# Self-propelled walk-behind snow blower

**Who and why**
- Owners of long drives and small caretaking firms who clear paving and gravel alone, often before daylight.

**What it must do**
- Clear a 30 inch (762 mm) path through snow up to 450 mm deep and throw it at least 8 m.
- Clean paving to within 5 mm, and lift at least 20 mm for gravel.
- Aim the throw through at least 180° sideways and 40° up and down, from the handles, on the move.
- Crawl at 2 km/h or less, reach at least 4 km/h, and reverse at no more than 2.5 km/h.
- Let one person turn it without skidding a tyre.
- Stop driving when released. Parts that gather or throw snow stop within 5 s.
- Leave one hand free for aiming while working. Holding a control takes at most 40 N.
- Survive a swallowed stone with only a cheap repair by the owner.
- Light the path and warm the hands.

**Limits**
- Passes a 1 m gate. At most 140 kg.
- Grips 900 to 1,100 mm high, taking 400 N pressed down.
- Slush, road salt, −25 °C.

**Supplied engine**
- 7 kW at 3,600 rpm. Horizontal shaft 25.4 mm with a 6.35 mm key, 133 mm above the base.
- Base bolts 196 mm apart across the shaft and 103 mm along it.
- 12 V DC, 60 W to spare.

**Business**
- 3,000 a year, mid-priced: cost matters, but so does a long life.
- We are a sheet-metal and welding works with a small machine shop.
- Our gear cutter makes plain cylindrical gears only. Moulds and dies must open in a straight line, without side slides.

The designer's answer:

## What the brief asks in numbers

- The engine gives 7,000 W / 377 rad/s = 18.6 N·m.
- I size the grips for 400 N. Each leg then carries 200 N × 0.69 m = 138 N·m at its upper frame bolt. A 28 × 2 mm tube has a section modulus of 992 mm³, so it sees 139 MPa; S235 yields at 235 MPa.
- A 10 W lamp and two 15 W heated grips take 40 W of the 60 W.

## Choices that set the layout

| Question | Taken | Rejected, and why |
|---|---|---|
| Gather and throw | Slow augers feeding a fast impeller | One 356 mm rotor doing both must sweep the ground at about 1,160 rpm to match the throwing speed, flinging gravel |
| Drive to the augers | Worm and wheel, 10:1 | A bevel pair with a 12-tooth pinion in module 3 needs a 360 mm wheel, as large as the auger |
| Auger clutch | Belt tightened by an idler | An electric clutch typically wants 40 W or more; 20 W is left |
| Travel speeds | Rubber wheel sliding across a disc | A simple gearbox needs a gear pair for each speed; the disc gives eight without one |
| Turning | Left wheel can be uncoupled | With both wheels locked, skidding one tyre takes about 613 N × 0.4 × 0.472 m / 0.85 m = 136 N sideways at the grips |
| Turning the chute | Three-start worm, 15:1 | One start is 45:1, or 25 crank turns for the sweep instead of 8.3 |

The engine shaft points forward, so both belts run in one space behind the impeller drum.

## Snow path

The bucket is 770 mm wide and 560 mm high. Augers of 356 mm diameter and opposite hand feed the middle. Pulleys of 35 and 110 mm pitch radius turn the 360 mm impeller at 1,145 rpm, a tip speed of 21.6 m/s. The duct rises on the left, where the blades climb.

The scraper spans the whole 766 mm mouth. The bucket sides' walls slope only 5°, so their lower edges lie within 3 mm of it up to the corner bend. At 29° they would stand up to 21 mm clear and let snow under.

The blades clear the drum by 5 to 6 mm. Less would lift wet snow better, but the drum is rolled and welded.

Each auger tube is driven through a grooved bolt with two 4.4 mm necks. At about 312 MPa in shear it breaks at 15.2 mm² × 312 × 20 mm = 95 N·m. The impeller's hub is driven through the same bolt: its nose is as thick as an auger tube, 26.9 mm, so that the necks lie on the shaft's surface. A pinned collar in front keeps the hub in place after a break.

The gearcase alone locates the impeller shaft endwise. The rear bearing's outer ring slides in its housing with 2 mm of float, because I expect the welded bucket to vary by about 1.2 mm.

## Getting 1.5 to 4.7 km/h from one disc

A second belt turns the disc at 3,600 × 26/82 = 1,141 rpm. The 65 mm radius rubber wheel runs 18 to 56 mm from the disc's centre going forward, and 17 or 26 mm beyond it in reverse. Two 18:72 gear pairs give 16:1 to the 406 mm tyres. At 56 mm that is 61.5 rpm, or 4.7 km/h.

A spring in the clutch wire presses disc and wheel together, with 310 N if nothing gave. Allowing for give in wire, plate and rubber, I estimate 190 to 220 N. At the low end, 190 × 0.7 × 65/203 × 16 = 680 N at the tyres, about 610 N after gear losses. Snow at a friction of 0.4 holds 125 kg × 9.81 × 0.4 = 490 N, so the tyres slip first.

For turning, a trigger draws four lugs out of a twelve-notch ring on the left wheel.

## Two levers, one free hand

The left lever drives the wheels and the right one the augers. While the left is down, a catch holds the right one. Raising the left lever pushes the catch away by a pin, so release doesn't depend on the drive wire.

The auger wire moves 29 mm: 13 mm swing the idler in, and 16 mm stretch a 14.4 N/mm spring to about 230 N. With the lever down, the wire pulls only 20 mm from its pivot: 230 × 20 / 225 = 20 N at the hand, about 24 N with the return spring.

The idler's arm also carries the brake shoe. Its spring, 30 coils of 1.8 mm wire, presses the shoe on with only 70 N × 60/106 = 40 N. The turning pulley drags the shoe on harder: at a friction of 0.4 it bears 70 N × 60 / (106 − 0.4 × 95) = 62 N, and stops the impeller in about 0.06 kg·m² × 120 rad/s / (62 N × 0.4 × 0.113 m) = 2.6 s. With a wet belt, at about 0.3, it bears 54 N and takes 3.9 s; a 46 N spring would take 6 s. Stopping time needs an early test.

The belt can spare that force. With the lever down the brake spring pulls about 98 N against the wire, and leaves (230 × 75 − 98 × 57) / 99 = 118 N in the belt's slack run. The engine's 18.6 N·m / 0.035 m = 531 N needs a tight run (531 + 118) / 118 = 5.5 times as taut; even wet, the engine pulley grips up to e^(0.3 × 3.08 / sin 19°) = 17 times. The hand's peak doesn't change, because the wire's own spring sets it.

## Aiming

A dash crank turns the chute through a flexible shaft. A three-start worm can be driven backwards, so two spring washers pressed to about 85 N add drag. A notched lever pulls the deflector down by cable.

## Pieces, materials and processes

| Pieces | Material | Process and what it asks |
|---|---|---|
| Bucket back, drum, duct | DC01, 2 mm | Laser, brake, rolls, weld; one thickness |
| Bucket sides, chute, dash | DC01 | Pressed, then pierced; open walls, large radii |
| Frame | S235, 3 mm | Laser, brake, weld; holes clear of bends |
| Flights, spokes, blades | S355 | Flights pressed; spokes and blades blanked, blades also bent |
| Scraper | C45, 50 HRC | Slots cut before hardening, bevel ground after |
| Auger, impeller and wheel-drive shafts | C45; axle 42CrMo4 | Stock bar, cross-drilled, ground seats |
| Worm | 16MnCr5 | Turned, case-hardened |
| Gears; pinions | 42CrMo4; sintered steel | Hobbed; pressed and sintered |
| Gearcase, bearing housings | Aluminium A380 | Die cast; seats machined |
| Drive disc | Aluminium A356 | Cast, then turned |
| Chute rings, end bearings, tool | PA6-GF30 | Moulded; draft, no undercuts |
| Belt cover, tool clip | PP | Moulded; openings let the core form the clip's barbs |
| Handles | S235 tube | Bent and drilled; radius of two diameters |

## Bought parts

Engine, tyres, belts, bearings, seals, cables and electrics are bought. So is the bronze worm wheel, since our cutter can't make its throated teeth. All radial ball bearings are sealed.

## Order of assembly

1. Weld and coat the bucket, frame, augers, impeller and wheels.
2. Bolt on the engine; build gears, friction wheel and disc into the frame.
3. Close the gearcase round worm and wheel; grease it.
4. Grease the shaft under the impeller's hub, so that rust can't lock them together past the shear bolt (for later greasing the hub still needs a nipple, like the auger tubes'); fit impeller and augers to the bucket, then the rear bearing and pulley.
5. Join bucket and frame; fit the auger belt.
6. Add lower handle, bottom cover, steering clutch and wheels.
7. Add handlebar, dash and interlock.
8. Add chute and belt cover; adjust the cables.

## Check against the brief

| Target | Verdict |
|---|---|
| 762 mm path, 450 mm snow | Met in size: 766 mm inside the mouth; front lip 542 mm up. Full depth isn't shown: at 1.5 km/h and 200 kg/m³ the throw alone takes 29 kg/s × 21.6² / 2 = 6.8 kW, so heavy snow needs a slower first speed. The friction ring already runs beside the disc's centre hole, so this takes slower gearing, with a longer shift outward to keep 4 km/h |
| Throw 8 m | To be tested |
| Within 5 mm | Met: 2.7 mm under the 766 mm scraper. One of 690 mm, as wide as the bucket's back, would leave about 12 mm under the outer 38 mm on each side |
| Lift 20 mm | Met: the skids drop 25 mm, which lifts the scraper about 21 mm |
| Aim 180° and 40° | Met: 200° and 45° |
| Speeds | Met by ratio: 1.5 to 4.7 km/h, for 2 or less and at least 4; reverse at most 2.2 km/h, for 2.5 |
| Turning | Left wheel uncouples; effort to be tested |
| Stop on release, within 5 s | Both drives release; 2.6 s calculated with a dry belt and 3.9 s with a wet one, but the brake can't reach an impeller whose shear bolt has broken, and that one misses 5 s as drawn; time to be tested |
| One free hand, 40 N | Catch provided; estimated peak 30 N, to be tested |
| Swallowed stone | Shear bolts guard the augers and the impeller, which a plain pin would leave unguarded. The impeller's also breaks at 95 N·m, 1.6 times the engine's 18.6 × 110/35 = 58 N·m; to be tested, with the owner's reach to the bolt |
| Light and warmth | Met: 40 W of 60 W |
| 1 m gate | Met: 841 mm over the skids, at most about 925 mm with the chute turned left |
| 140 kg | Met: 125 kg calculated |
| Grips | Height met: 1,000 mm. Under 400 N the tube sees 139 MPa; hole edges and axle to be tested |
| Slush, salt, −25 °C | To be tested: salt spray on edges and bare shafts, and knocks in the cold, for which the PP parts need an impact-modified grade |
| Mid-priced, long life | Not costed, and wear of friction ring, worm wheel and bushes not worked out; both are due before release |
| Supplied engine | Met: bolt holes 196 × 103 mm apart, shaft 133 mm above the deck, pulley for 25.4 mm and a 6.35 mm key |

Weak spots that stay open:
- The deflector cable needs a free loop under the dash, with about 50 mm to spare at full right. It must not be tied up.
- Coated sheet has square cut edges, where rust will start. They must be rounded and zinc-primed first.
- Four moulds have steep shut-offs that will wear, and the chute ring has a sharp corner at its collar's foot. The moulds need hardened inserts there, and the corner a fillet, with the keeper ring's inner edge chamfered to clear it.
- The axle's cross hole at the gear comes close to yield at full load and needs a fatigue test. Before that, its life under about 813 N × 0.1 m = 81 N·m must be worked out; if it falls short, the axle must be thicker than 20 mm or the gear keyed. The stress reverses each turn, so the axle is of quenched and tempered 42CrMo4, not C45 like the other shafts.
- Engine heat near the cables and covers is untested; it must be measured, and anything at risk shielded. The model has no shields for them yet.
- With its shear bolt broken, the impeller is loose on the shaft and may run on for more than 5 s after release: its greased bore drags with about 35 N × 0.1 × 10 mm = 0.04 N·m, where 0.05 kg·m² × 120 rad/s / 5 s = 1.2 N·m is needed. The hub needs a sprung friction washer against its collar, which the model lacks. This must be timed too, and the owner told to stop the engine and see the impeller stand still before reaching in.

Next:
1. Time the stop with a wet belt, and with the impeller's shear bolt broken; release waits for this.
2. Test impeller hub and axle, and check the heat; release waits for these too.

design.py (build123d, millimetres) builds the pieces and their assembly, and ends with product, the parts list, where each made piece names the folder of its shop programs. Part 1 of 5:

FILE: design.py
"""Two-stage snow blower. x points forward from the axle, y to the operator's left."""
from collections import defaultdict
from functools import cache
from math import acos, asin, atan2, cos, degrees, hypot, pi, radians, sin, sqrt, tan

from build123d import *


X, Y, Z = Vector(1, 0, 0), Vector(0, 1, 0), Vector(0, 0, 1)
SIDES = (1, -1)
M5, M6, M6_FINE, M8 = 5.5, 6.6, 6.4, 9  # clearance holes, ISO 273
CLINCH, EYE = 8.7, 6.2  # holes for M6 clinch nuts and M6 cable adjusters
SHAFT, SHAFT_PLAY, PIN = 20, 0.05, 6  # shafts and their spring pins
HUB_D, HUB_L, HUB_PIN, HUB_BORE = 32, 40, 10, 20.1
BUSH_D, BUSH_BORE, BUSH_L, BUSH_FLANGE, BUSH_LIP = 24, 20.04, 16, 28, 2
SHOULDER, BOSS_D, BOSS_BORE, BOSS_L = 10, 16, 10.2, 24.6  # pivots on M8 shoulder screws

# Bucket: its origin is on the auger's axis
AUGER_X, AUGER_Z, SHEET = 570, 200, 2
BUCKET_R, BUCKET_TOP, BUCKET_FRONT, BUCKET_HALF, BACK_HALF = 192, 360, 198, 385, 345
RAKE, CROWN_R, SILL, LIP = 35, 90, 34, 18
PAN_TAPER, PAN_R, PAN_FRONT, PAN_FLOOR = 5, 10, 176, -188
RIB_Y, RIB_W, RIB_END = 244, 54, 254
SCRAPER_T, SCRAPER_W, SCRAPER_WEAR, SCRAPER_BOLT, SCRAPER_YS = 4, 79, 10, 18, (-300, -100, 100, 300)
SKID_X, SKID_PITCH, SKID_BOLT_Z, SKID_T, SKID_DROP = 70, 64, 56, 3, 25
TOOL_UP, TOOL_END, TOOL_L, CLIP_L, CLIP_FOOT, CLIP_PITCH = 228, 76, 340, 112, 21, 94

# Augers and gearcase
AUGER_R, FLIGHT_W, FLIGHT_T, FLIGHT_PITCH, FLIGHT_FROM, FLIGHT_TEETH = 178, 55, 4, 264, 76, 12
SPOKE_T, SPOKE_ANGLES, RIBBON_STARTS = 5, (8, 94, 179, 266, 352), (90, 270)
TUBE_D, TUBE_BORE, TUBE_FROM, TUBE_L, SHEAR_Y, NIPPLE_Y = 26.9, 20.5, 47, 305, 199, 108
AUGER_SHAFT_HALF, END_BEARING_L, END_BOLT_R = 380, 30, 31
WORM_M, WORM_STARTS, WORM_D, WORM_L, WORM_END, WHEEL_TEETH, HELIX, WORM_CENTRES = 3, 2, 34.5, 44, 39, 20, 10, 48
WHEEL_W, WHEEL_HUB_D, WHEEL_L, KEY, THRUST_D, THRUST_L, WASHER_T = 24, 36, 42, 6, 35, 10, 3  # a 51104 bearing and an M20 washer
CASE_T, CASE_FLANGE, CASE_SIDE, CASE_END, SEAL_D, SEAL_W, PLUG_H = 4, 6, 45, 63, 30, 7, 33
CASE_BOLTS = [(s * x, z) for x, z in ((30, -40), (52, 14), (26, 83)) for s in SIDES]
DOWEL, CASE_DOWELS = 5, [(s * 45, -13) for s in SIDES]

# Drum and impeller: the origin is on the impeller's axis, at the drum's rear edge
DRUM_X, DRUM_Z, DRUM_R, THROAT_R, SEAM, SEAM_Z, LAP = 231, AUGER_Z + WORM_CENTRES, 188, 184, 184, 128, 8
DUCT_FROM, DUCT_TO, DUCT_INNER, FLANGE_Z, PLATE = 22, 149, 58, 520, 3
IMPELLER_R, IMPELLER_X, BLADE_W, BLADES = 180, 250, 119, 3
DRUM_BOLTS = [(s * 168, DRUM_Z + k * 114) for s in SIDES for k in SIDES]
HOUSING_EAR, HOUSING_T, HOUSING_H, HOUSING_HOLE, HOUSING_SEAT = 34, 6, 16, 36, 12  # for a 6004 bearing
PRESS_BORE, SLIDE_BORE = 41.98, 42  # N7 for a pressed outer ring, H7 for a floating one
SPIGOT_D, SPIGOT_L, SPIGOT_HOLE, BEARING_FLOAT = 48, 2.5, 48.2, 2  # a housing's pilot, and the end float of the impeller's bearing
BEARING_W, BEARING_JOURNAL, SHAFT_TAIL = 12, 20.01, 19.98  # that 6004's width, its k5 seat, and the shaft's tail that it slips over
BEARING_SPACER_D, BEARING_SPACER_PLAY = 24, 0.5  # its spacers touch the inner ring only; the play lets the pulley's pin in

# Chute: its origin is on its axis, on top of the flange
CHUTE_X, CHUTE_Y, CHUTE_AIM, CHUTE_SWEEP = 323, 133, 9, 100
CHUTE_R, CHUTE_T, CHUTE_FOOT, CHUTE_SLOPE, CHUTE_BOLT_Z, HINGE = 92, 1.5, 12, 50, 45, (125, 380)
RING_M, RING_TEETH, RING_T, COLLAR_H, COLLAR_T = 5, 45, 4, 56, 3.4
SPIRAL_D, SPIRAL_STARTS, SPIRAL_FROM, SPIRAL_TO, SPIRAL_HALF, SPIRAL_PIN, WAVE_GAP = 34, 3, -24, 24, 39.5, 31, 0.7
SPIRAL_Y = (RING_M * RING_TEETH + SPIRAL_D) / 2
KEEPER_R, KEEPER_T, EAR_R, EAR_ANGLES = 122, 3, 131, (-92, 28, 148)
SPINDLE, SPINDLE_L, SPINDLE_PINS, SMALL_PIN = 10, 112, (8, 95), 4
DEFLECTOR_RISE, DEFLECTOR_SWING, DEFLECTOR_L, DEFLECTOR_HALF = 32, 45, 206, 95
GUIDE_R, GUIDE_ANGLE, POST_X, RIVET_YS = 105, 226, 100, (-40, -17, 17, 40)

# Frame and drives
FRAME_HALF, FRAME_REAR, FRAME_FRONT, FRAME_LOW, DECK_Z, DECK_FRONT = 128, -190, DRUM_X - PLATE, 95, 380, 116
INSIDE = FRAME_HALF - PLATE
ENGINE_BOLTS = [(x, s * 98) for x in (-95, 8) for s in SIDES]
ENGINE_FACE, CRANK_Z, CRANK_D, CRANK_KEY = 83, DECK_Z + 133, 25.4, 6.35  # 1 inch keyed power take-off
PULLEY_FROM, PULLEY_TO, GROOVE_ANGLE, GROOVE_DEPTH = 119, 194, 19, 2
AUGER_BELT = dict(x=182, z=DRUM_Z, small=35, large=110, w=16.5, h=9.5, top=3)  # 5L section; pitch radii
DRIVE_BELT = dict(x=129, z=280, small=26, large=82, w=9.5, h=5.5, top=2)  # 3L section
IDLER_R, IDLER_W, IDLER_HUB, ARM_T = 25, 24, 33, 4
AUGER_PIVOT, AUGER_SWING, BRAKE_ANGLE, TENSION_PIVOT = (-88, 310), 11, 225, (-58, 478)
DISC_X, DISC_Z, DISC_R, DISC_L, DISC_LIP, SWING_X, SWING_PIVOT = 117, DRIVE_BELT["z"], 84, 30, 8, 150, (135, 150)
FRICTION_R, FRICTION_W, FRICTION_Y, FRICTION_TRAVEL, DISC_GAP, DISC_SWING = 65, 12, -18, 46, 3, 1.7  # the swing closes the gap and seats the ring
HEX_AF, HEX_BORE, HEX_X, GROOVE_Y, GROOVE_W = 22, 22.4, DISC_X - DISC_GAP - FRICTION_R, 26, 14.4
MODULE, PINION_TEETH, GEAR_TEETH, GEAR_T, PINION_W, PINION_L = 2, 18, 72, 12, 14, 30
SHIFT_D, SHIFT_Z, SHIFT_ARM, SHIFT_RISE, STUD_TILT, FORK_L, FORK_T, FORK_HUB_L = 12, 118, 84, 22, 21, 126, 5, 30
CROSS_XS = (33, 67)
COVER_XS, COVER_BOLT_Z, BELT_COVER_SCREW = (-160, 180), 110, (150, 368)
COVER_CORNER = [(226, 42), (191, 131)]  # the belt cover's left front corner is cut back, to lift past the chute's ring
CABLE_HOLES, SHEAVE_OUT, SHEAVE_R, SHEAVE_HUB = [(88, 352), (-108, 108)], 29, 13, 13  # the drive and the auger wire, and their pulleys

# Wheels
TYRE_R, TYRE_W, WHEEL_Y, RIM_R, RIM_HALF = 203, 118, 236, 102, 48
RIM_SPREAD, WHEEL_HUB_Y, FREE_HUB_L, WHEEL_HUB_L, WHEEL_PIN_Y = 14, 210, 82, 99, 299
DOG_D, DOG_NECK, DOG_Y, DOG_L, DOG_TRAVEL, COLLAR_L, COLLAR_PIN = 56, 28, 162, 29, 5, 17, 6.5
LUGS, LUG_R, DOG_LUG_W, LUG_TAPER, LUG_IN, RING_NOTCHES, NOTCH_W = 4, 62, 16, 10, 3.5, 12, 22
DOG_PIVOT, DOG_ARM, DOG_FORK_H, DOG_SWING, DOG_FORK_IN = (-42, 152), 104, 39, 6.7, 37

# Handles and controls
TUBE, TUBE_WALL, BEND_R, GRIP_Y, GRIP_Z, GRIP_END, GRIP_D, GRIP_L = 28, 2, 56, 273, 1000, -922, 35, 144
LOWER = [(-140, FRAME_HALF + TUBE / 2, 245), (-168, FRAME_HALF + TUBE / 2, 392), (-222, 222, 500), (-364, 222, 690)]
LEG_BOLTS, JOINT_BOLTS = (20, 110), (52, 150)
BAR, BAR_X = 25, -673
LEVER_X, LEVER_L, LEVER_NOSE, LEVER_HALF, LEVER_T, LEVER_VENT, GRIP_SCREW = -604, 285, 28, 20.5, 1.5, -155, -785
LEVER_WEB, LEVER_RISE, LEVER_CANT = 33, 35, 7
LEVER_SWING = round(LEVER_RISE + degrees(asin((LEVER_WEB - GRIP_D / 2) / LEVER_L)), 1)
LEVER_HOOKS = (50, 96), (85, 95)  # radius and angle of the drive and the auger wire's hook; a lever that is down holds its hook near dead centre
LATCH_PIN, LEVER_PIN_L = (62, 294), 18  # the latch roller's radius and angle; the trip pin
ROLLER_D, ROLLER_W, ROLLER_OFF, ROLLER_WASHER = 19, 6, 11, 1  # the latch roller is a 626 bearing between a spacer and a washer
ROD_D, ROD_X, ROD_Z = 12, -643, 935  # the interlock's cross rod
DASH_Z, DASH_T, DASH_R, DASH_REAR = 1035, 1.2, 14, -695
SPEED_PIVOT, TILT_PIVOT, STICK_D, STICK_L, STICK_LEG, STICK_ROCK = (-560, -174, 910), (-560, -64, 910), 8, 218, 50, 3.2
SPEED_NOTCHES, FIRST_SPEED, TILT_NOTCHES = (-36, -31, -10, -4, 2, 8, 14, 20), -10, (-30, -20, -10, 0, 10, 20)
CRANK_AT, CRANK_AIM, CRANK_THROW, BEZEL_H, BEZEL_DEEP = (-618, 111), 78, 75, 21, 42.5
SWITCHES, SWITCH_HOLE = [(-664, -4), (-664, -36)], (30, 22)
TRIGGER_SCREWS, TRIGGER_PIVOT, TRIGGER_ARM, TRIGGER_PULL, TRIGGER_SLOPE = (-767, -737), (-712, 966), 40, 22, 25
LIFT_SPRING = (15, 2)  # outside and wire
BRAKE_SPRING = (13, 1.8)  # 30 coils; it pulls 70 N on the brake, and 98 N with the auger lever down
RETURN_SPRING, DOG_SPRING, STICK_SPRING, LEVER_SPRING, CLUTCH_SPRING, CATCH_SPRING = (13, 1.6), (32, 2), (9, 1.2), (13, 1.5), (18, 3), (10, 1.1)


def polar(r, angle):
    return r * cos(radians(angle)), r * sin(radians(angle))


def at(origin, z=Z, x=None):
    """A place whose z axis, and x axis if given, point as told."""
    return Location(Plane(origin, x_dir=x, z_dir=z))


def side(y):
    """The sketch plane (x, z) at y; it faces -y."""
    return Plane.XZ.offset(-y)


def front(x):
    """The sketch plane (y, z) at x; it faces +x."""
    return Plane.YZ.offset(x)


def rounded(points, radius):
    with BuildSketch() as face:
        with BuildLine():
            FilletPolyline(points, radius=radius, close=True)
        make_face()
    return face.sketch


def polygon(points):
    return Face(Wire.make_polygon(points))


def blob(*circles):
    """The outline drawn tight round circles (x, y, r), given anticlockwise; it dips in round one of negative radius."""
    ways = [degrees(atan2(b[1] - a[1], b[0] - a[0]) - acos((a[2] - b[2]) / hypot(b[0] - a[0], b[1] - a[1]))) for a, b in zip(circles, circles[1:] + circles[:1])]
    on = lambda c, angle: Vector(c[:2]) + Vector(polar(c[2], angle))
    with BuildSketch() as face:
        with BuildLine():
            for k, c in enumerate(circles):
                ThreePointArc(on(c, ways[k - 1]), on(c, ways[k - 1] + (ways[k] - ways[k - 1]) % 360 / 2 + 180 * (c[2] < 0)), on(c, ways[k]))
                Line(on(c, ways[k]), on(circles[(k + 1) % len(circles)], ways[k]))
        make_face()
    return face.sketch


def holes(d, *points):
    """Cuts round holes in the open sketch."""
    with Locations(*points):
        Circle(d / 2, mode=Mode.SUBTRACT)


def bore(d, point, way, length=400):
    """Cuts a hole through the open part, half the length to each side of the point."""
    with Locations(at(point, way)):
        Cylinder(d / 2, length, mode=Mode.SUBTRACT)


def band(points, t, *radii):
    """The section of bent sheet: points on its middle line, and the inside radius of all bends or of each."""
    with BuildSketch() as section:
        with BuildLine():
            FilletPolyline(points, radius=[r + t / 2 for r in radii] if radii[1:] else radii[0] + t / 2)
        trace(line_width=t)
    return section.sketch


def flange(origin, outward, up, width, leg, t, angle=90):
    """A bend of radius t and its leg. It starts at origin on the sheet's far face, and turns from outward toward up."""
    corner = Vector(1.5 * t * tan(radians(angle / 2)), t / 2)
    with BuildPart() as part:
        with BuildSketch(Plane(origin, x_dir=outward, z_dir=Vector(outward).cross(Vector(up)))):
            add(band([(-1, t / 2), corner, corner + Vector(polar(leg, angle))], t, t))
        extrude(amount=width / 2, both=True)
    return part.part


def turned(profile):
    """A solid of revolution about z, from corners (r, z)."""
    with BuildPart() as part:
        with BuildSketch(Plane.XZ):
            add(polygon(profile))
        revolve(axis=Axis.Z)
    return part.part


def ring(outer, inner, length, start=0):
    return turned([(inner / 2, start), (outer / 2, start), (outer / 2, start + length), (inner / 2, start + length)])


def coil(outer, wire, length):
    return ring(outer, outer - 2 * wire, length)


def cone(d, height, start=0, slope=1):
    """A drafted boss that narrows away from start."""
    return turned([(0, start), (d / 2, start), (d / 2 - abs(height) * tan(radians(slope)), start + height), (0, start + height)])


def cored(d, height):
    """A cast hole that widens upward."""
    return cone(d, height, slope=-3)


def bent(points, d, r, wall=0):
    """Rod or tube through corner points, bent to radius r."""
    with BuildPart() as part:
        with BuildLine() as path:
            FilletPolyline(points, radius=r)
        with BuildSketch(Plane(points[0], z_dir=Vector(points[1]) - Vector(points[0]))):
            Circle(d / 2)
            if wall:
                Circle(d / 2 - wall, mode=Mode.SUBTRACT)
        sweep(path=path.wire())
    return part.part


def pinned(outer, inner, length, *pins, d=PIN, start=0):
    """A shaft or sleeve along z, with cross holes along x."""
    with BuildPart() as part:
        add(ring(outer, inner, length, start))
        for z in pins:
            bore(d, (0, 0, z), X)
    return part.part


def teeth(module, count, backlash, helix=0):
    """An involute gear's outline, with a tooth on +x."""
    r = module * count / 2 / cos(radians(helix))
    pressure = atan2(tan(radians(20)), cos(radians(helix)))
    base, root, tip = r * cos(pressure), r - 1.25 * module, r + module
    involute = lambda a: tan(a) - a
    half = lambda q: degrees(pi / 2 / count - backlash / 2 / r + involute(pressure) - involute(acos(min(base / q, 1))))
    radii = [max(base, root) + (tip - max(base, root)) * k / 4 for k in range(5)]
    step = 360 / count
    tooth = [Edge.make_spline([polar(q, s * half(q)) for q in radii]) for s in SIDES]
    tooth += [Edge.make_line(polar(root, s * half(root)), polar(base, s * half(base))) for s in SIDES if base > root]
    tooth += [Edge.make_circle(tip, Plane.XY, -half(tip), half(tip)), Edge.make_circle(root, Plane.XY, half(root), step - half(root))]
    face = Face(Wire([edge.rotate(Axis.Z, k * step) for k in range(count) for edge in tooth]))
    return face if face.normal_at().Z > 0 else -face


def helicoid(corners, lead, turn=360, left=False):
    """A section with corners (r, z), screwed along z."""
    path = Edge.make_helix(lead, lead * turn / 360, corners[0][0], lefthand=left)
    return Solid.sweep(polygon([(r, 0, z) for r, z in corners]), Wire([path]), is_frenet=True)


def thread_gaps(module, pitch_d, lead, starts, half_length, left=False):
    """The turns of a worm's groove along z; one lies on +x at z = 0."""
    r, foot, flank = pitch_d / 2, lead / starts / 4 - 1.25 * module * tan(radians(20)), (2.25 * module + 0.5) * tan(radians(20))
    turn = helicoid([(r - 1.25 * module, -foot), (r + module + 0.5, -foot - flank), (r + module + 0.5, foot + flank), (r - 1.25 * module, foot)], lead, left=left)
    reach = int((half_length + foot + flank) * starts / lead)
    return [Pos(0, 0, k * lead / starts) * turn for k in range(-reach - starts, reach + 1)]


# ---------------------------------------------------------------- bucket
DOWN, UP = Vector(polar(1, -RAKE)), Vector(polar(1, 90 - RAKE))  # along the sill, and up the sloping back


def on_back(out, up, y=0):
    """A point at height up along the sloping back, out from its outer face."""
    p = UP * up - DOWN * (BUCKET_R + out)
    return Vector(p.X, y, p.Y)


def on_sill(along, under, y=0):
    p = DOWN * along - UP * (BUCKET_R + under)
    return Vector(p.X, y, p.Y)


BACK_OUT, BACK_UP = on_back(1, 0) - on_back(0, 0), on_back(0, 1) - on_back(0, 0)


def bucket_corners(inset, sill, reach):
    r, top = BUCKET_R - inset, BUCKET_TOP - inset
    return [DOWN * sill - UP * r, (DOWN + UP) * -r, UP * ((top + r * DOWN.Y) / UP.Y) - DOWN * r, Vector(reach, top)]


def bucket_room(inset=0):
    """The bucket's side view as a face, run on past its mouth."""
    with BuildSketch() as face:
        with BuildLine():
            corners = bucket_corners(inset, 600, BUCKET_FRONT + 200)
            FilletPolyline(corners, radius=[BUCKET_R - inset, CROWN_R - inset])
            Line(corners[-1], corners[0])
        make_face()
    return face.sketch


def bucket_solid(inset=0):
    return Solid.extrude(side(BUCKET_HALF) * bucket_room(inset).face(), Y * -2 * BUCKET_HALF)


def skin(face, outward):
    """Sheet on a face, with edges cut square to it."""
    return Solid.thicken(face, SHEET if face.normal_at().dot(outward) > 0 else -SHEET)


def make_bucket_back():
    corners = [*bucket_corners(SHEET / 2, SILL, BUCKET_FRONT - SHEET / 2), (BUCKET_FRONT - SHEET / 2, BUCKET_TOP - LIP)]
    with BuildLine() as line:
        FilletPolyline(corners, radius=[r - SHEET / 2 for r in (BUCKET_R, CROWN_R, 2 * SHEET)])
    throat = Solid.make_cylinder(THROAT_R - 0.7, 2 * BUCKET_R, Plane((0, 0, WORM_CENTRES), x_dir=Y, z_dir=-X))
    opening = [patch for edge in line.edges() for patch in Face.extrude(side(BACK_HALF) * edge, Y * -2 * BACK_HALF).intersect(throat) or ()]
    with BuildPart() as part:
        with BuildSketch(Plane.XZ):
            add(band(corners, SHEET, BUCKET_R - SHEET, CROWN_R - SHEET, SHEET))
        extrude(amount=BACK_HALF, both=True)
        for patch in opening:
            add(Solid.thicken(patch, SHEET).fuse(Solid.thicken(patch, -SHEET)), mode=Mode.SUBTRACT)
        for y in SCRAPER_YS:
            bore(M8, on_sill(SCRAPER_BOLT, 0, y), BACK_UP, 20)
        for s in SIDES:
            bore(M6, on_back(0, TOOL_UP + CLIP_FOOT, s * CLIP_PITCH / 2), BACK_OUT, 20)
    return part.part


@cache
def side_pan(inset):
    """The form on which the left side is pressed, inset from its outer face."""
    slope = radians(PAN_TAPER)
    with BuildPart() as part:
        for y in (BACK_HALF - 10, BUCKET_HALF - inset):
            with BuildSketch(side(y)):
                add(bucket_room((y - BACK_HALF) * tan(slope) + inset / cos(slope)))
        loft(ruled=True)
        fillet(part.edges().group_by(Axis.Y)[-1].sort_by(Axis.X)[:-1], PAN_R - inset)
    return part.part


END_BOLTS = [polar(END_BOLT_R, a) for a in (90, 210, 330)]
SKID_BOLTS = [(SKID_X + s * SKID_PITCH / 2, SKID_BOLT_Z - AUGER_Z) for s in SIDES]


@cache
def make_bucket_side_left():
    with BuildPart() as part:
        add(side_pan(0))
        add(side_pan(SHEET), mode=Mode.SUBTRACT)
        with BuildSketch(side(BACK_HALF)):
            add(rounded([(-250, PAN_FLOOR), (PAN_FRONT - 50, PAN_FLOOR), (PAN_FRONT, PAN_FLOOR + 70), (PAN_FRONT, BUCKET_TOP - 50),
                         (BUCKET_FRONT, BUCKET_TOP), (BUCKET_FRONT, 420), (-250, 420)], 20))
            holes(M6, *END_BOLTS)
            holes(M8, *SKID_BOLTS)
        extrude(amount=-60, mode=Mode.INTERSECT)
    return part.part


def make_bucket_side_right():
    return make_bucket_side_left().mirror(Plane.XZ)

def make_bucket_rib():
    r = BUCKET_R + SHEET / 2
    with BuildPart() as part:
        with BuildSketch(Plane.XZ):
            with BuildLine():
                CenterArc((0, 0), r, 180 - RAKE, 2 * RAKE)
                Line(DOWN * -r, UP * RIB_END - DOWN * r)
            trace(line_width=SHEET)
        extrude(amount=RIB_W / 2, both=True)
    return part.part


def drum_sheet(r, start, *cuts):
    """Sheet rolled to radius r, as far forward as the bucket's back; its seam lies underneath."""
    arc = Edge.make_circle(r, front(start).rotated((-90, 0, 0)), 0.05, 359.95)
    bucket = Pos(AUGER_X - DRUM_X, 0, -WORM_CENTRES) * bucket_solid(-0.1)
    face = Face.extrude(arc, X * (AUGER_X - DRUM_X - start)).cut(bucket, *cuts).faces().sort_by(SortBy.AREA)[-1]
    return skin(face, face.position_at(0.5, 0.5).project_to_plane(Plane.YZ))


def make_drum():
    window = Solid.make_box(DUCT_TO - DUCT_FROM - 2 * SHEET, 200, 200, Plane((DUCT_FROM + SHEET, DUCT_INNER + SHEET, 0)))
    under_hood = Solid.make_box(200, 400, 200, Plane((SEAM + LAP, -200, SEAM_Z + LAP)))
    return drum_sheet(DRUM_R - SHEET, 0, window, under_hood)


def make_drum_hood():
    below = Solid.make_box(600, 400, 300, Plane((0, -200, SEAM_Z - 300)))
    return drum_sheet(DRUM_R, SEAM, below)


def make_drum_back():
    with BuildPart() as part:
        with BuildSketch(front(-PLATE)):
            Circle(DRUM_R + 1)
            RectangleRounded(372, 264, 14)
            holes(SPIGOT_HOLE, (0, 0))
            holes(M8, *[(y, z - DRUM_Z) for y, z in DRUM_BOLTS])
            holes(8.2, (AUGER_PIVOT[0], AUGER_PIVOT[1] - DRUM_Z))
            holes(CLINCH, *[(s * HOUSING_EAR, 0) for s in SIDES])
        extrude(amount=PLATE)
    return part.part


DUCT_TOP = FLANGE_Z - PLATE - DRUM_Z

def make_duct():
    rear, fore, inner = DUCT_FROM + SHEET / 2, DUCT_TO - SHEET / 2, DUCT_INNER + SHEET / 2
    with BuildPart() as part:
        with BuildSketch(Plane.XY.offset(45)):
            add(band([(rear, DRUM_R), (rear, inner), (fore, inner), (fore, DRUM_R)], SHEET, SHEET))
        extrude(amount=DUCT_TOP - 45)
        with BuildSketch(front(0)):
            Circle(DRUM_R)
            with Locations((DUCT_INNER, 0)):
                Rectangle(4 * SHEET, 2 * sqrt(DRUM_R**2 - DUCT_INNER**2))
        extrude(amount=SEAM, mode=Mode.SUBTRACT)
    return part.part


def make_duct_wall():
    with BuildPart() as part:
        Box(DUCT_TO - DUCT_FROM - 2 * SHEET - 0.2, SHEET, DUCT_TOP, align=(Align.CENTER, Align.MAX, Align.MIN))
    return part.part


def make_chute_flange():
    ears = [polar(EAR_R, a) for a in EAR_ANGLES]
    with BuildPart() as part:
        with BuildSketch():
            Circle(KEEPER_R)
            for ear in ears:
                add(blob((*ear, 11), (ear[0] * 0.7, ear[1] * 0.7, 30)))
            with Locations((0, SPIRAL_Y + 7)):
                Rectangle(2 * SPIRAL_HALF + 40, 66, mode=Mode.SUBTRACT)
            with Locations((FRAME_FRONT - CHUTE_X, 2)):  # room to lift the belt cover
                Rectangle(40, KEEPER_R, align=Align.MAX, mode=Mode.SUBTRACT)
            with Locations((DRUM_X + (DUCT_FROM + DUCT_TO) / 2 - CHUTE_X, (DUCT_INNER + DRUM_R) / 2 - CHUTE_Y)):
                RectangleRounded(122, 124, 36, mode=Mode.SUBTRACT)
            holes(CLINCH, *ears)
        extrude(amount=-PLATE)
    return part.part


HOOD_SCREW = (-SPIRAL_HALF + 8.5, SPIRAL_Y)
HOOD_H = 30


def make_worm_bracket():
    half, back, edge = SPIRAL_HALF + WAVE_GAP + PLATE / 2, SPIRAL_Y + 31.5, SPIRAL_Y - 12
    with BuildPart() as part:
        with BuildSketch(Plane.XY.offset(-20)):
            add(band([(-half, SPIRAL_Y - 48), (-half, back), (half, back), (half, SPIRAL_Y - 48)], PLATE, PLATE))
        extrude(amount=20 + HOOD_H - 2 * PLATE)
        with BuildSketch(Plane.YZ):
            add(polygon([(0, -PLATE), (edge, -PLATE), (edge, HOOD_H), (0, HOOD_H)]))
            add(polygon([(SPIRAL_Y + 12, 18), (back + 5, 18), (back + 5, HOOD_H), (SPIRAL_Y + 12, HOOD_H)]))
        extrude(amount=2 * half, both=True, mode=Mode.SUBTRACT)
        add(flange((-half - PLATE / 2, SPIRAL_Y, HOOD_H - 2 * PLATE), Z, X, 24, 21, PLATE))
        bore(SPINDLE + 0.3, (0, SPIRAL_Y, RING_T / 2), X)
        bore(CLINCH, (*HOOD_SCREW, HOOD_H), Z, 10)
    return part.part


def make_scraper():  # hardened, and as wide as the bucket's mouth
    half = BUCKET_HALF - SHEET
    with BuildPart() as part:
        with BuildSketch(front(-half)):
            add(polygon([(0, 0), (SCRAPER_W - (SCRAPER_T - 0.5) / tan(radians(RAKE)), 0), (SCRAPER_W, SCRAPER_T - 0.5), (SCRAPER_W, SCRAPER_T), (0, SCRAPER_T)]))
        extrude(amount=2 * half)
        with BuildSketch():
            with Locations(*[(y, SCRAPER_BOLT + SCRAPER_WEAR / 2) for y in SCRAPER_YS]):
                SlotCenterToCenter(SCRAPER_WEAR + 2, M8, rotation=90)
        extrude(amount=SCRAPER_T, mode=Mode.SUBTRACT)
    return part.part


def make_skid():  # its slots let it down far enough for gravel
    top = SKID_BOLT_Z + SKID_DROP + 14
    with BuildPart() as part:
        with BuildSketch(side(SKID_T)):
            add(rounded([(-50, 0), (50, 0), (50, top), (-50, top)], 4))
            split(bisect_by=Plane.XZ.offset(-2 * SKID_T), keep=Keep.BOTTOM)
            with Locations(*[(s * SKID_PITCH / 2, SKID_BOLT_Z + SKID_DROP / 2 - 1.5) for s in SIDES]):
                SlotCenterToCenter(SKID_DROP + 3, M8, rotation=90, mode=Mode.SUBTRACT)
        extrude(amount=SKID_T)
        add(flange((0, 0, 2 * SKID_T), -Z, Y, 100, 34, SKID_T))
        for s in SIDES:
            with Locations((s * 50, 23.5, SKID_T / 2)):
                Box(10, 24, SKID_T)
            add(flange((s * 55, 23.5, 0), X * s, Z, 24, 24, SKID_T, 40))
    return part.part


def tool_form(inset):
    """The clean-out tool's outside, or its hollow: handle, shank and spade along x."""
    with BuildPart() as part:
        with BuildSketch():
            add(blob((11, 0, 11 - inset), (TOOL_L - 90, 0, 11 - inset)))
        extrude(amount=17 - inset, taper=3)
        fillet(part.edges().group_by(Axis.Z)[-1], 8 - inset)
        with BuildPart() as spade:
            with BuildSketch():
                add(rounded([(TOOL_L - 108 + inset, -27 + inset), (TOOL_L - inset, -21 + inset), (TOOL_L - inset, 21 - inset), (TOOL_L - 108 + inset, 27 - inset)], 8 - inset))
            extrude(amount=20 - inset, taper=3)
            fillet(spade.edges().group_by(Axis.Z)[-1], 5 - inset)
    return part.part


def make_tool():
    with BuildPart() as part:
        add(tool_form(0))
        add(tool_form(3), mode=Mode.SUBTRACT)
        with BuildSketch(Plane.XY.offset(15)):  # a rib that lies between the clip's pegs
            with Locations((TOOL_END, 0)):
                Rectangle(2, 17)
        extrude(amount=-14, taper=1)
    return part.part


TOOL_SEAT, BARB_X, BARB_L, BARB_Z = 3, 24, 20, 14.6


def clip_windows():
    """The core reaches the barbs' undersides through these."""
    with BuildPart() as part:
        with BuildSketch():
            with GridLocations(2 * BARB_X, 17, 2, 2):
                Rectangle(BARB_L + 2, 6.5)
        extrude(amount=BARB_Z, taper=1)
    return part.part


def make_tool_clip():
    top = TOOL_SEAT + 18
    with BuildPart() as part:
        with BuildSketch():
            RectangleRounded(CLIP_L, 28, 1)
        extrude(amount=top, taper=1)
        with BuildSketch(Plane.YZ):
            add(polygon([(-11.1, TOOL_SEAT), (11.1, TOOL_SEAT), (11.4, top), (-11.4, top)]))
        extrude(amount=CLIP_L, both=True, mode=Mode.SUBTRACT)
        for s in SIDES:
            with BuildSketch(front(s * BARB_X)):
                for k in SIDES:
                    add(polygon([(k * y, z) for y, z in [(10.25, BARB_Z), (12, BARB_Z), (12, top - 1), (11.4, top - 1), (10.3, BARB_Z + 1.4)]][::k]))
            extrude(amount=BARB_L / 2, both=True)
            with BuildSketch():
                add(blob((s * CLIP_PITCH / 2, CLIP_FOOT, 8), (s * CLIP_PITCH / 2, 6, 8)))
                holes(M6, (s * CLIP_PITCH / 2, CLIP_FOOT))
            extrude(amount=TOOL_SEAT)
            with BuildSketch():
                with Locations((s * 3, 0)):
                    Rectangle(2.4, 10)
            extrude(amount=TOOL_SEAT + 7, taper=2)
        add(clip_windows(), mode=Mode.SUBTRACT)
    return part.part


# ---------------------------------------------------------------- augers, gearcase and impeller
FLIGHT_INNER, ROOT_GAP = AUGER_R - FLIGHT_W, 0.18


def flight_face(r, across=0):
    """How far along the axis a flight's face lies from its middle, at radius r and so far further round."""
    slope = FLIGHT_PITCH / (2 * pi * r)
    return FLIGHT_T / 2 * hypot(1, slope) + across * slope


def flight_notches():
    with BuildSketch() as notches:
        with PolarLocations(AUGER_R, FLIGHT_TEETH, start_angle=90 / FLIGHT_TEETH, angular_range=180):
            add(rounded([(-14, 0), (8, -18), (8, 18)], 3))
    return notches.sketch


@cache
def make_flight():
    """Half a turn of the left auger's serrated ribbon, of right hand, less the root gap of its butt weld."""
    with BuildPart() as part:
        add(helicoid([(r, s * flight_face(r)) for r, s in ((FLIGHT_INNER, -1), (AUGER_R, -1), (AUGER_R, 1), (FLIGHT_INNER, 1))], FLIGHT_PITCH, 180 - degrees(ROOT_GAP / FLIGHT_INNER)))
        extrude(flight_notches(), amount=FLIGHT_PITCH, both=True, mode=Mode.SUBTRACT)
    return part.part


def make_flight_right():
    return make_flight().mirror(Plane.XZ)


def make_spoke():
    """Its root lies along the tube, and its tip backs the ribbon."""
    root, step, tip = TUBE_D / 2, FLIGHT_INNER - 1, AUGER_R - 16
    with BuildPart() as part:
        with BuildSketch(Plane.XZ):
            add(polygon([(root, -24), (step, -7), *[(r, flight_face(r, SPOKE_T / 2)) for r in (step, tip)], (tip, 11), (step, 14), (root, 14)]))
        extrude(amount=SPOKE_T / 2, both=True)
    return part.part


def make_auger_tube():
    with BuildPart() as part:
        add(pinned(TUBE_D, TUBE_BORE, TUBE_L, SHEAR_Y - TUBE_FROM, d=6.2))
        bore(6, (TUBE_D / 2, 0, NIPPLE_Y - TUBE_FROM), X, 10)
    return part.part


def make_auger_shaft():
    with BuildPart() as part:
        add(pinned(SHAFT - SHAFT_PLAY, 0, 2 * AUGER_SHAFT_HALF, SHEAR_Y, -SHEAR_Y, d=6.2, start=-AUGER_SHAFT_HALF))
        with BuildSketch(front(SHAFT / 2 - 3.5)):  # DIN 6885 keyway
            SlotOverall(WHEEL_L - 2, KEY, rotation=90)
        extrude(amount=KEY, mode=Mode.SUBTRACT)
    return part.part


def end_bearing_holes():
    return [cone(SHAFT + 0.9, END_BEARING_L, slope=0.6), *[Pos(p) * cone(5.4, 18, slope=0.6) for p in END_BOLTS]]


def make_end_bearing():
    with BuildPart() as part:
        add(cone(84, 4))
        add(cone(29, END_BEARING_L, slope=0.6))
        with Locations(*END_BOLTS):
            add(cone(13, 18))
        with BuildSketch(Plane.XY.offset(4)):
            with PolarLocations(20, 3, start_angle=90):
                Rectangle(15, 2.8)
        extrude(amount=12, taper=1)
        add(end_bearing_holes(), mode=Mode.SUBTRACT)
    return part.part


WORM_LEAD = WORM_STARTS * pi * WORM_M / cos(radians(HELIX))
WORM_BORE, WORM_NECK, WORM_TAIL, WORM_PIN = SHAFT, WORM_D - 2.5 * WORM_M - 0.4, WORM_END - THRUST_L - WASHER_T, WORM_END - 8
WORM = [(WORM_NECK / 2, -WORM_TAIL), (WORM_NECK / 2, -WORM_L / 2), (WORM_D / 2 + WORM_M, -WORM_L / 2),
        (WORM_D / 2 + WORM_M, WORM_L / 2), (WORM_NECK / 2, WORM_L / 2), (WORM_NECK / 2, WORM_END)]


def make_worm():
    with BuildPart() as part:
        add(turned([(WORM_BORE / 2, -WORM_TAIL), *WORM, (WORM_BORE / 2, WORM_END)]))
        for gap in thread_gaps(WORM_M, WORM_D, WORM_LEAD, WORM_STARTS, WORM_L / 2, left=True):
            add(gap, mode=Mode.SUBTRACT, clean=False)
        bore(PIN, (0, 0, WORM_PIN), X)
    return part.part


WHEEL_R = WORM_M * WHEEL_TEETH / 2 / cos(radians(HELIX))


def make_worm_wheel():  # throated, so that its teeth wrap the worm; each gap is a plain turn about the worm's axis
    step, worm = 360 / WHEEL_TEETH, Axis((WORM_CENTRES, 0, 0), Y)
    with BuildSketch() as gap:
        add(polygon([(0, 0), polar(WORM_CENTRES, -step / 2), polar(WORM_CENTRES, step / 2)]))
        Circle(WHEEL_R + WORM_M - 0.1, mode=Mode.INTERSECT)
        add(teeth(WORM_M, WHEEL_TEETH, 0.8, HELIX), rotation=step / 2, mode=Mode.SUBTRACT)
    wrap = Solid.revolve(gap.face().rotate(worm, -65), 130, worm).rotate(Axis.X, HELIX + 2)
    with BuildPart() as part:
        Cylinder(WHEEL_R + 0.8 * WORM_M, WHEEL_W)
        chamfer(part.edges().filter_by(GeomType.CIRCLE), WORM_M)
        Torus(WORM_CENTRES, WORM_D / 2 - 0.5 * WORM_M, mode=Mode.SUBTRACT)
        add([wrap.rotate(Axis.Z, (k + 0.5) * step) for k in range(WHEEL_TEETH)], mode=Mode.SUBTRACT, clean=False)
        Cylinder(WHEEL_HUB_D / 2, WHEEL_L)
        bore(SHAFT, (0, 0, 0), Z)
        Box(SHAFT / 2 + 2.8, KEY, WHEEL_L, align=(Align.MIN, Align.CENTER, Align.CENTER), mode=Mode.SUBTRACT)
    return part.part


BUSH_Y, BUSH_X, SEAL_X = WHEEL_L / 2 + 0.2, WORM_END + 0.2, WORM_END + BUSH_L + 1
WORM_BUSH_D, BUSH_FLATS = BUSH_D - 0.08, 25


def make_worm_bush():
    """It lies in its split seat with play, so that the halves never pinch it; the flats on its flange keep it from turning."""
    with BuildPart() as part:
        add(ring(WORM_BUSH_D, BUSH_BORE, BUSH_L - BUSH_LIP))
        add(ring(BUSH_FLANGE, BUSH_BORE, BUSH_LIP, -BUSH_LIP))
        Box(BUSH_FLATS, 2 * BUSH_FLANGE, 2 * BUSH_L, mode=Mode.INTERSECT)
    return part.part


def case_room():
    """The room in the gearcase, with its seats."""
    y, x = BUSH_Y + BUSH_LIP, BUSH_X + BUSH_LIP
    with BuildPart() as part:
        add(turned([(0, 0), (37.5, 0), (36.5, y - 4), (32.5, y), (BUSH_D / 2, y), (BUSH_D / 2, CASE_SIDE - SEAL_W), (0, CASE_SIDE - SEAL_W)]))
        add(ring(SEAL_D, 0, SEAL_W, CASE_SIDE - SEAL_W))
        half = [(0, CASE_END + 2), (SEAL_D / 2, CASE_END + 2), (SEAL_D / 2, SEAL_X), (BUSH_D / 2, SEAL_X), (BUSH_D / 2, x), (BUSH_FLANGE / 2 + 0.2, x), (BUSH_FLANGE / 2 + 0.2, BUSH_X),
                (THRUST_D / 2 + 0.1, BUSH_X), (THRUST_D / 2 + 0.1, BUSH_X - 4), (23.5, BUSH_X - 9)]  # a pocket centres and backs the thrust bearing's standing ring
        with Locations(at((0, WORM_CENTRES, 0), X, Y)):
            add(turned(half + [(r, -z) for r, z in half[::-1]]))
        with Locations(*[(s * (BUSH_X + BUSH_LIP / 2), WORM_CENTRES, BUSH_FLATS / 2 + 0.2) for s in SIDES]):  # lands for the worm bushes' flats
            Box(BUSH_LIP, BUSH_FLANGE, BUSH_LIP, align=(Align.CENTER, Align.CENTER, Align.MIN), mode=Mode.SUBTRACT)
    return part.part


def make_gearcase_half(drilled=True):  # doweled, closed with liquid gasket and filled with grease through its plug
    y, x = BUSH_Y + BUSH_LIP + CASE_T, BUSH_X + BUSH_LIP + CASE_T
    with BuildPart() as part:
        with BuildSketch():
            add(rounded([(-36, -50), (36, -50), (CASE_END + 1, 8), (CASE_END + 1, 70), (32, 93), (-32, 93), (-CASE_END - 1, 70), (-CASE_END - 1, 8)], 10))
        extrude(amount=CASE_FLANGE, taper=3)
        add(turned([(0, 0), (41.5, 0), (40.5, y - 6), (34.5, y), (20, y), (19, CASE_SIDE), (0, CASE_SIDE)]))
        half = [(0, CASE_END + 0.5), (19, CASE_END - 0.5), (19.5, x), (22, x - 3), (27.5, x - 13)]
        with Locations(at((0, WORM_CENTRES, 0), X, Y)):
            add(turned(half + [(r, -z) for r, z in half[::-1]]))
        with Locations((0, WORM_CENTRES)):
            add(cone(18, PLUG_H, slope=2))
        split(bisect_by=Plane.XY)
        add(case_room(), mode=Mode.SUBTRACT)
        with Locations(*CASE_BOLTS):
            add(cored(M6, CASE_FLANGE), mode=Mode.SUBTRACT)
        if drilled:
            bore(8, (0, WORM_CENTRES, PLUG_H), Z, PLUG_H)
            for point in CASE_DOWELS:
                bore(DOWEL, point, Z, 2 * CASE_FLANGE)
    return part.part


def in_back(inward, up):
    """A point (x, z) inside the bucket's sloping back."""
    p = on_back(-SHEET - inward, up)
    return p.X, p.Z


STAY_BOLTS = [in_back(20, up) for up in (235, 205)]


def make_stay_lug():
    with BuildPart() as part:
        with BuildSketch(side(CASE_FLANGE + PLATE)):
            add(polygon([in_back(0, 180), in_back(32, 193), in_back(32, 247), in_back(0, 255)]))
            holes(M6, *STAY_BOLTS)
        extrude(amount=-PLATE)
    return part.part


def make_stay():
    with BuildPart() as part:
        with BuildSketch(side(CASE_FLANGE)):
            add(blob((*CASE_BOLTS[-2], 7.5), *[(*p, 12) for p in STAY_BOLTS], (*CASE_BOLTS[-1], 7.5)))
            holes(M6, *CASE_BOLTS[-2:], *STAY_BOLTS)
        extrude(amount=-PLATE)
    return part.part


PULLEY_HUB_X, IMPELLER_HUB_X = AUGER_BELT["x"] - 12, IMPELLER_X - 7
IMPELLER_HUB_L, IMPELLER_SHEAR = HUB_L + 22, HUB_L + 12  # the hub with its nose, and the shear bolt's place in that
IMPELLER_STOP_X = IMPELLER_HUB_X + IMPELLER_HUB_L + 0.5  # a collar here keeps the hub in place when its bolt has sheared
IMPELLER_PINS = (PULLEY_HUB_X + HUB_L - HUB_PIN, IMPELLER_STOP_X + COLLAR_PIN, AUGER_X + WORM_PIN)


JOURNAL_X, IMPELLER_END = AUGER_X - CASE_END - 20, AUGER_X + CASE_END + 2
BEARING_FRONT = FRAME_FRONT + BEARING_FLOAT
BEARING_REAR = BEARING_FRONT - BEARING_W
FRONT_SPACER_L, REAR_SPACER_L = IMPELLER_HUB_X - BEARING_FRONT, BEARING_REAR - PULLEY_HUB_X - HUB_L - BEARING_SPACER_PLAY
IMPELLER_STEPS = [(SHAFT_TAIL, PULLEY_HUB_X, BEARING_REAR - 1), (BEARING_JOURNAL, BEARING_REAR - 1, BEARING_FRONT + 1),
                  (SHAFT, BEARING_FRONT + 1, JOURNAL_X), (SHAFT - SHAFT_PLAY, JOURNAL_X, IMPELLER_END)]  # diameter, from, to


def make_impeller_shaft():
    """Ground to k5 under its ball bearing, and down behind that and where it runs in the gearcase's bushes."""
    with BuildPart() as part:
        for d, start, end in IMPELLER_STEPS:
            add(ring(d, 0, end - start, start))
        for z in IMPELLER_PINS:
            bore(PIN, (0, 0, z), X)
        bore(6.2, (0, 0, IMPELLER_HUB_X + IMPELLER_SHEAR), X)
    return part.part


def make_front_spacer():  # from the bearing's inner ring to the impeller's hub
    return ring(BEARING_SPACER_D, HUB_BORE, FRONT_SPACER_L)


def make_rear_spacer():  # from the bearing's inner ring to the pulley's pinned hub
    return ring(BEARING_SPACER_D, HUB_BORE, REAR_SPACER_L)


def make_hub():
    return pinned(HUB_D, HUB_BORE, HUB_L, HUB_L - HUB_PIN)


def make_impeller_hub():
    """Its nose is as thick as an auger's tube, and takes the same shear bolt."""
    with BuildPart() as part:
        add(pinned(TUBE_D, HUB_BORE, IMPELLER_HUB_L, IMPELLER_SHEAR, d=6.2))
        add(ring(HUB_D, HUB_BORE, HUB_L))
    return part.part

def make_impeller_plate():
    with BuildPart() as part:
        with BuildSketch():
            Circle(IMPELLER_R - 4)
            holes(HUB_D + 0.2, (0, 0))
        extrude(amount=PLATE)
    return part.part


def make_blade():
    root, tip = HUB_D / 2, IMPELLER_R
    with BuildPart() as part:
        with BuildSketch(side(PLATE / 2)):
            add(polygon([(root, 0), (tip, 0), (tip, BLADE_W - 22), (85, BLADE_W - 22), (root, 30)]))
        extrude(amount=PLATE)
        add(flange(((85 + tip) / 2, -PLATE / 2, BLADE_W - 22), Z, Y, tip - 85, 24, PLATE, 40))
    return part.part


def make_bearing_housing(seat=PRESS_BORE):
    """Its spigot centres it in the plate that it is screwed to."""
    with BuildPart() as part:
        with BuildSketch():
            add(blob((HOUSING_EAR, 0, 9), (0, 0.01, 27)))
            add(blob((-HOUSING_EAR, 0, 9), (0, 0.01, 27)))
        extrude(amount=HOUSING_T)
        draft(part.faces().filter_by(Plane.XY, reverse=True), Plane.XY, 3)
        add(cone(51, HOUSING_H, slope=2))
        add(ring(SPIGOT_D, 0, SPIGOT_L, -SPIGOT_L))
        add(ring(seat, 0, SPIGOT_L + HOUSING_SEAT, -SPIGOT_L), mode=Mode.SUBTRACT)
        add(cone(HOUSING_HOLE, HOUSING_H, slope=3), mode=Mode.SUBTRACT)
        with Locations(*[(s * HOUSING_EAR, 0) for s in SIDES]):
            add(cored(M6, HOUSING_T), mode=Mode.SUBTRACT)
    return part.part


def make_impeller_housing():  # the same casting, bored to let its bearing slide
    return make_bearing_housing(SLIDE_BORE)


# ---------------------------------------------------------------- chute
COLLAR_R, CHUTE_BOLT_ANGLES, LUG_W = CHUTE_R - CHUTE_T + 0.2, (90, 180, 270), 4.4


def make_chute_ring(drilled=True):
    with BuildPart() as part:
        with BuildSketch():  # teeth
            add(teeth(RING_M, RING_TEETH, 2.4))
        extrude(amount=RING_T)
        add(cone(2 * COLLAR_R - 0.2, COLLAR_H, slope=0.6))
        with BuildSketch(Plane.XY.offset(RING_T)):
            with Locations((COLLAR_R + 3.5, 0)):
                Rectangle(9, LUG_W)
        extrude(amount=KEEPER_T)
        add(cone(2 * (COLLAR_R - COLLAR_T), -COLLAR_H, COLLAR_H, 0.6), mode=Mode.SUBTRACT)
        for a in CHUTE_BOLT_ANGLES if drilled else ():
            bore(M6, (*polar(COLLAR_R, a), CHUTE_BOLT_Z), polar(1, a), 20)
    return part.part


def keeper_form(inset):
    """The keeper ring's outside with the hood over the worm, or the room under them."""
    with BuildPart() as part:
        add(cone(2 * (KEEPER_R - inset), RING_T + 0.4 + KEEPER_T - inset, slope=2))
        with BuildPart() as hood:
            with BuildSketch():
                with Locations((0, SPIRAL_Y + 4)):
                    RectangleRounded(2 * (SPIRAL_HALF + 9 - inset), 68 - 2 * inset, 6 - inset)
            extrude(amount=HOOD_H + KEEPER_T - inset, taper=1.5)
            fillet(hood.edges().group_by(Axis.Z)[-1], 4.5 - inset)
    return part.part

def keeper_notches():
    with BuildPart() as part:
        with BuildSketch(front(0)):
            add(polygon([(SPIRAL_Y - 11, 0), (SPIRAL_Y + 11, 0), (SPIRAL_Y + 9, 13), (SPIRAL_Y - 9, 13)]))
        extrude(amount=SPIRAL_HALF + 12, both=True)
    return part.part


def make_keeper_ring():
    ears, reach = [polar(EAR_R, a) for a in EAR_ANGLES], CHUTE_SWEEP + degrees(asin(LUG_W / 2 / (COLLAR_R + 0.2)))
    with BuildPart() as part:
        add(keeper_form(0))
        with BuildSketch():
            for ear in ears:
                add(blob((*ear, 11), (ear[0] * 0.7, ear[1] * 0.7, 30)))
        extrude(amount=KEEPER_T)
        add(keeper_form(KEEPER_T), mode=Mode.SUBTRACT)
        with BuildSketch():  # the ring's lug runs in this relief, whose ends stop the chute
            Circle(COLLAR_R + 8.5)
            add(polygon([(0, 0), polar(300, reach), (-300, 0), polar(300, -reach)]), mode=Mode.SUBTRACT)
            Circle(COLLAR_R + 0.2)
            with Locations(*ears):
                Circle(M6 / 2)
        extrude(amount=RING_T + KEEPER_T + 1, mode=Mode.SUBTRACT)
        add(keeper_notches(), mode=Mode.SUBTRACT)
        bore(M6, (*HOOD_SCREW, HOOD_H), Z, 10)
    return part.part


SPIRAL_NECK = SPIRAL_D - 2.5 * RING_M - 0.5
SPIRAL = [(SPIRAL_NECK / 2, -SPIRAL_HALF), (SPIRAL_NECK / 2, SPIRAL_FROM), (SPIRAL_D / 2 + RING_M, SPIRAL_FROM),
          (SPIRAL_D / 2 + RING_M, SPIRAL_TO), (SPIRAL_NECK / 2, SPIRAL_TO), (SPIRAL_NECK / 2, SPIRAL_HALF)]


def make_chute_worm():
    with BuildPart() as part:
        add(turned([(SPINDLE / 2 + 0.05, -SPIRAL_HALF), *SPIRAL, (SPINDLE / 2 + 0.05, SPIRAL_HALF)]))
        for gap in thread_gaps(RING_M, SPIRAL_D, SPIRAL_STARTS * pi * RING_M, SPIRAL_STARTS, SPIRAL_TO):
            add(gap, mode=Mode.SUBTRACT, clean=False)
        bore(SMALL_PIN, (0, 0, SPIRAL_PIN), X)
    return part.part


def make_spindle():
    return pinned(SPINDLE, 0, SPINDLE_L, *SPINDLE_PINS, d=SMALL_PIN)


def from_hinge(angle, along, out=0):
    """A point (x, z) of the chute, measured from the hinge along a line at that angle, and out above it."""
    return tuple(Vector(HINGE) + Vector(polar(along, angle)) + Vector(polar(out, angle + 90)))[:2]


@cache
def chute_form(inset):
    """The form on which the chute is pressed: round at the foot, flat-backed at the hinge."""
    slope = tan(radians(CHUTE_SLOPE))
    a, b, c = Vector(-CHUTE_R, COLLAR_H + 2), Vector(-CHUTE_R, HINGE[1] - (HINGE[0] + CHUTE_R) * slope), Vector(from_hinge(CHUTE_SLOPE, -60))

    def section(back, way, r):
        x = back.X + inset * way.length / way.Y
        return Pos(0, 0, back.Y) * rounded([(x, inset - CHUTE_R), (x + 500, inset - CHUTE_R), (x + 500, CHUTE_R - inset), (x, CHUTE_R - inset)], r - inset).wire()

    rows = [section(a * (1 - t)**2 + b * 2 * t * (1 - t) + c * t * t, (b - a) * (1 - t) + (c - b) * t, 18 + (CHUTE_R - 18.5) * (1 + cos(pi * t)) / 2) for t in [k / 8 for k in range(9)]]
    with BuildPart() as part:
        add(Solid.make_loft(rows))
        add(Solid.extrude(Face(rows[0]), -Z * a.Y))
        add(Solid.extrude(Face(rows[-1]), Vector(80 / slope, 0, 80)))
    return part.part


def make_chute():
    guide = from_hinge(DEFLECTOR_RISE + GUIDE_ANGLE, GUIDE_R)
    with BuildPart() as part:
        add(chute_form(0))
        add(chute_form(CHUTE_T), mode=Mode.SUBTRACT)
        with BuildSketch(Plane.XZ):
            add(rounded([(-120, CHUTE_FOOT), (20, CHUTE_FOOT), (24, 44), (66, 130), from_hinge(CHUTE_SLOPE, -5, -112), from_hinge(CHUTE_SLOPE, -5, 40), (-120, 300)], 12))
        extrude(amount=CHUTE_R + 5, both=True, mode=Mode.INTERSECT)
        for a in CHUTE_BOLT_ANGLES:
            bore(M6, (*polar(CHUTE_R, a), CHUTE_BOLT_Z), polar(1, a), 20)
        bore(8.2, (guide[0], -CHUTE_R, guide[1]), Y, 20)
    return part.part


GUARD = [(0, 0, 0), (40, 0, 0), (110, 52, 100), (110, 2 * CHUTE_R - 61, 100), (40, 2 * CHUTE_R - 9, 0), (0, 2 * CHUTE_R - 9, 0)]


def make_hand_guard():
    return bent(GUARD, 6, 12)


RIVET_X, RIVET_HOLE = 15, 4.2


def make_deflector():
    wall = DEFLECTOR_HALF - CHUTE_T / 2
    with BuildPart() as part:
        with BuildSketch(front(-120)):
            add(band([(-wall, -135), (-wall, -CHUTE_T / 2), (wall, -CHUTE_T / 2), (wall, -135)], CHUTE_T, 3))
        extrude(amount=400)
        with BuildSketch(Plane.XZ):
            add(rounded([(5, 20), (5, -14), (-102, -72), (-62, -116), (15, -124), (DEFLECTOR_L + 6, -100), (DEFLECTOR_L, -14), (DEFLECTOR_L, 20)], 4))
            SlotArc(Edge.make_circle(GUIDE_R, Plane.XY, GUIDE_ANGLE + 0.15, GUIDE_ANGLE + DEFLECTOR_SWING - 0.15), SHOULDER + 0.6, mode=Mode.SUBTRACT)
        extrude(amount=DEFLECTOR_HALF + 1, both=True, mode=Mode.INTERSECT)
        for y in RIVET_YS:
            bore(RIVET_HOLE, (RIVET_X, y), Z, 10)
    return part.part


def make_hinge_pad():
    with BuildPart() as part:
        with BuildSketch():
            with Locations((29, 0)):
                RectangleRounded(44, 106, 4)
            holes(RIVET_HOLE, *[(RIVET_X, y) for y in RIVET_YS])
        extrude(amount=SHEET)
    return part.part


POST_TOP, POST_LOW, POST_Y = 48, -68, DEFLECTOR_HALF + 16


def make_spring_post():
    with BuildPart() as part:
        with BuildSketch(Plane.XY.offset(POST_LOW - 9)):
            add(band([(POST_X + 20, DEFLECTOR_HALF + PLATE / 2), (POST_X, DEFLECTOR_HALF + PLATE / 2), (POST_X, POST_Y + 8)], PLATE, PLATE))
        extrude(amount=POST_TOP - POST_LOW + 18)
        for z in (POST_TOP, POST_LOW):
            bore(4, (POST_X, POST_Y, z), X, 10)
    return part.part


HORN_Y, HORN_T, HORN_EAR = 70, 4, 24
HORN_SPRING, HORN_CABLE = (HINGE[0] - 63, HINGE[1] + 20, 200), (HINGE[0] - 108, HINGE[1] - 97, 190)  # each ear's x, z and the way it faces
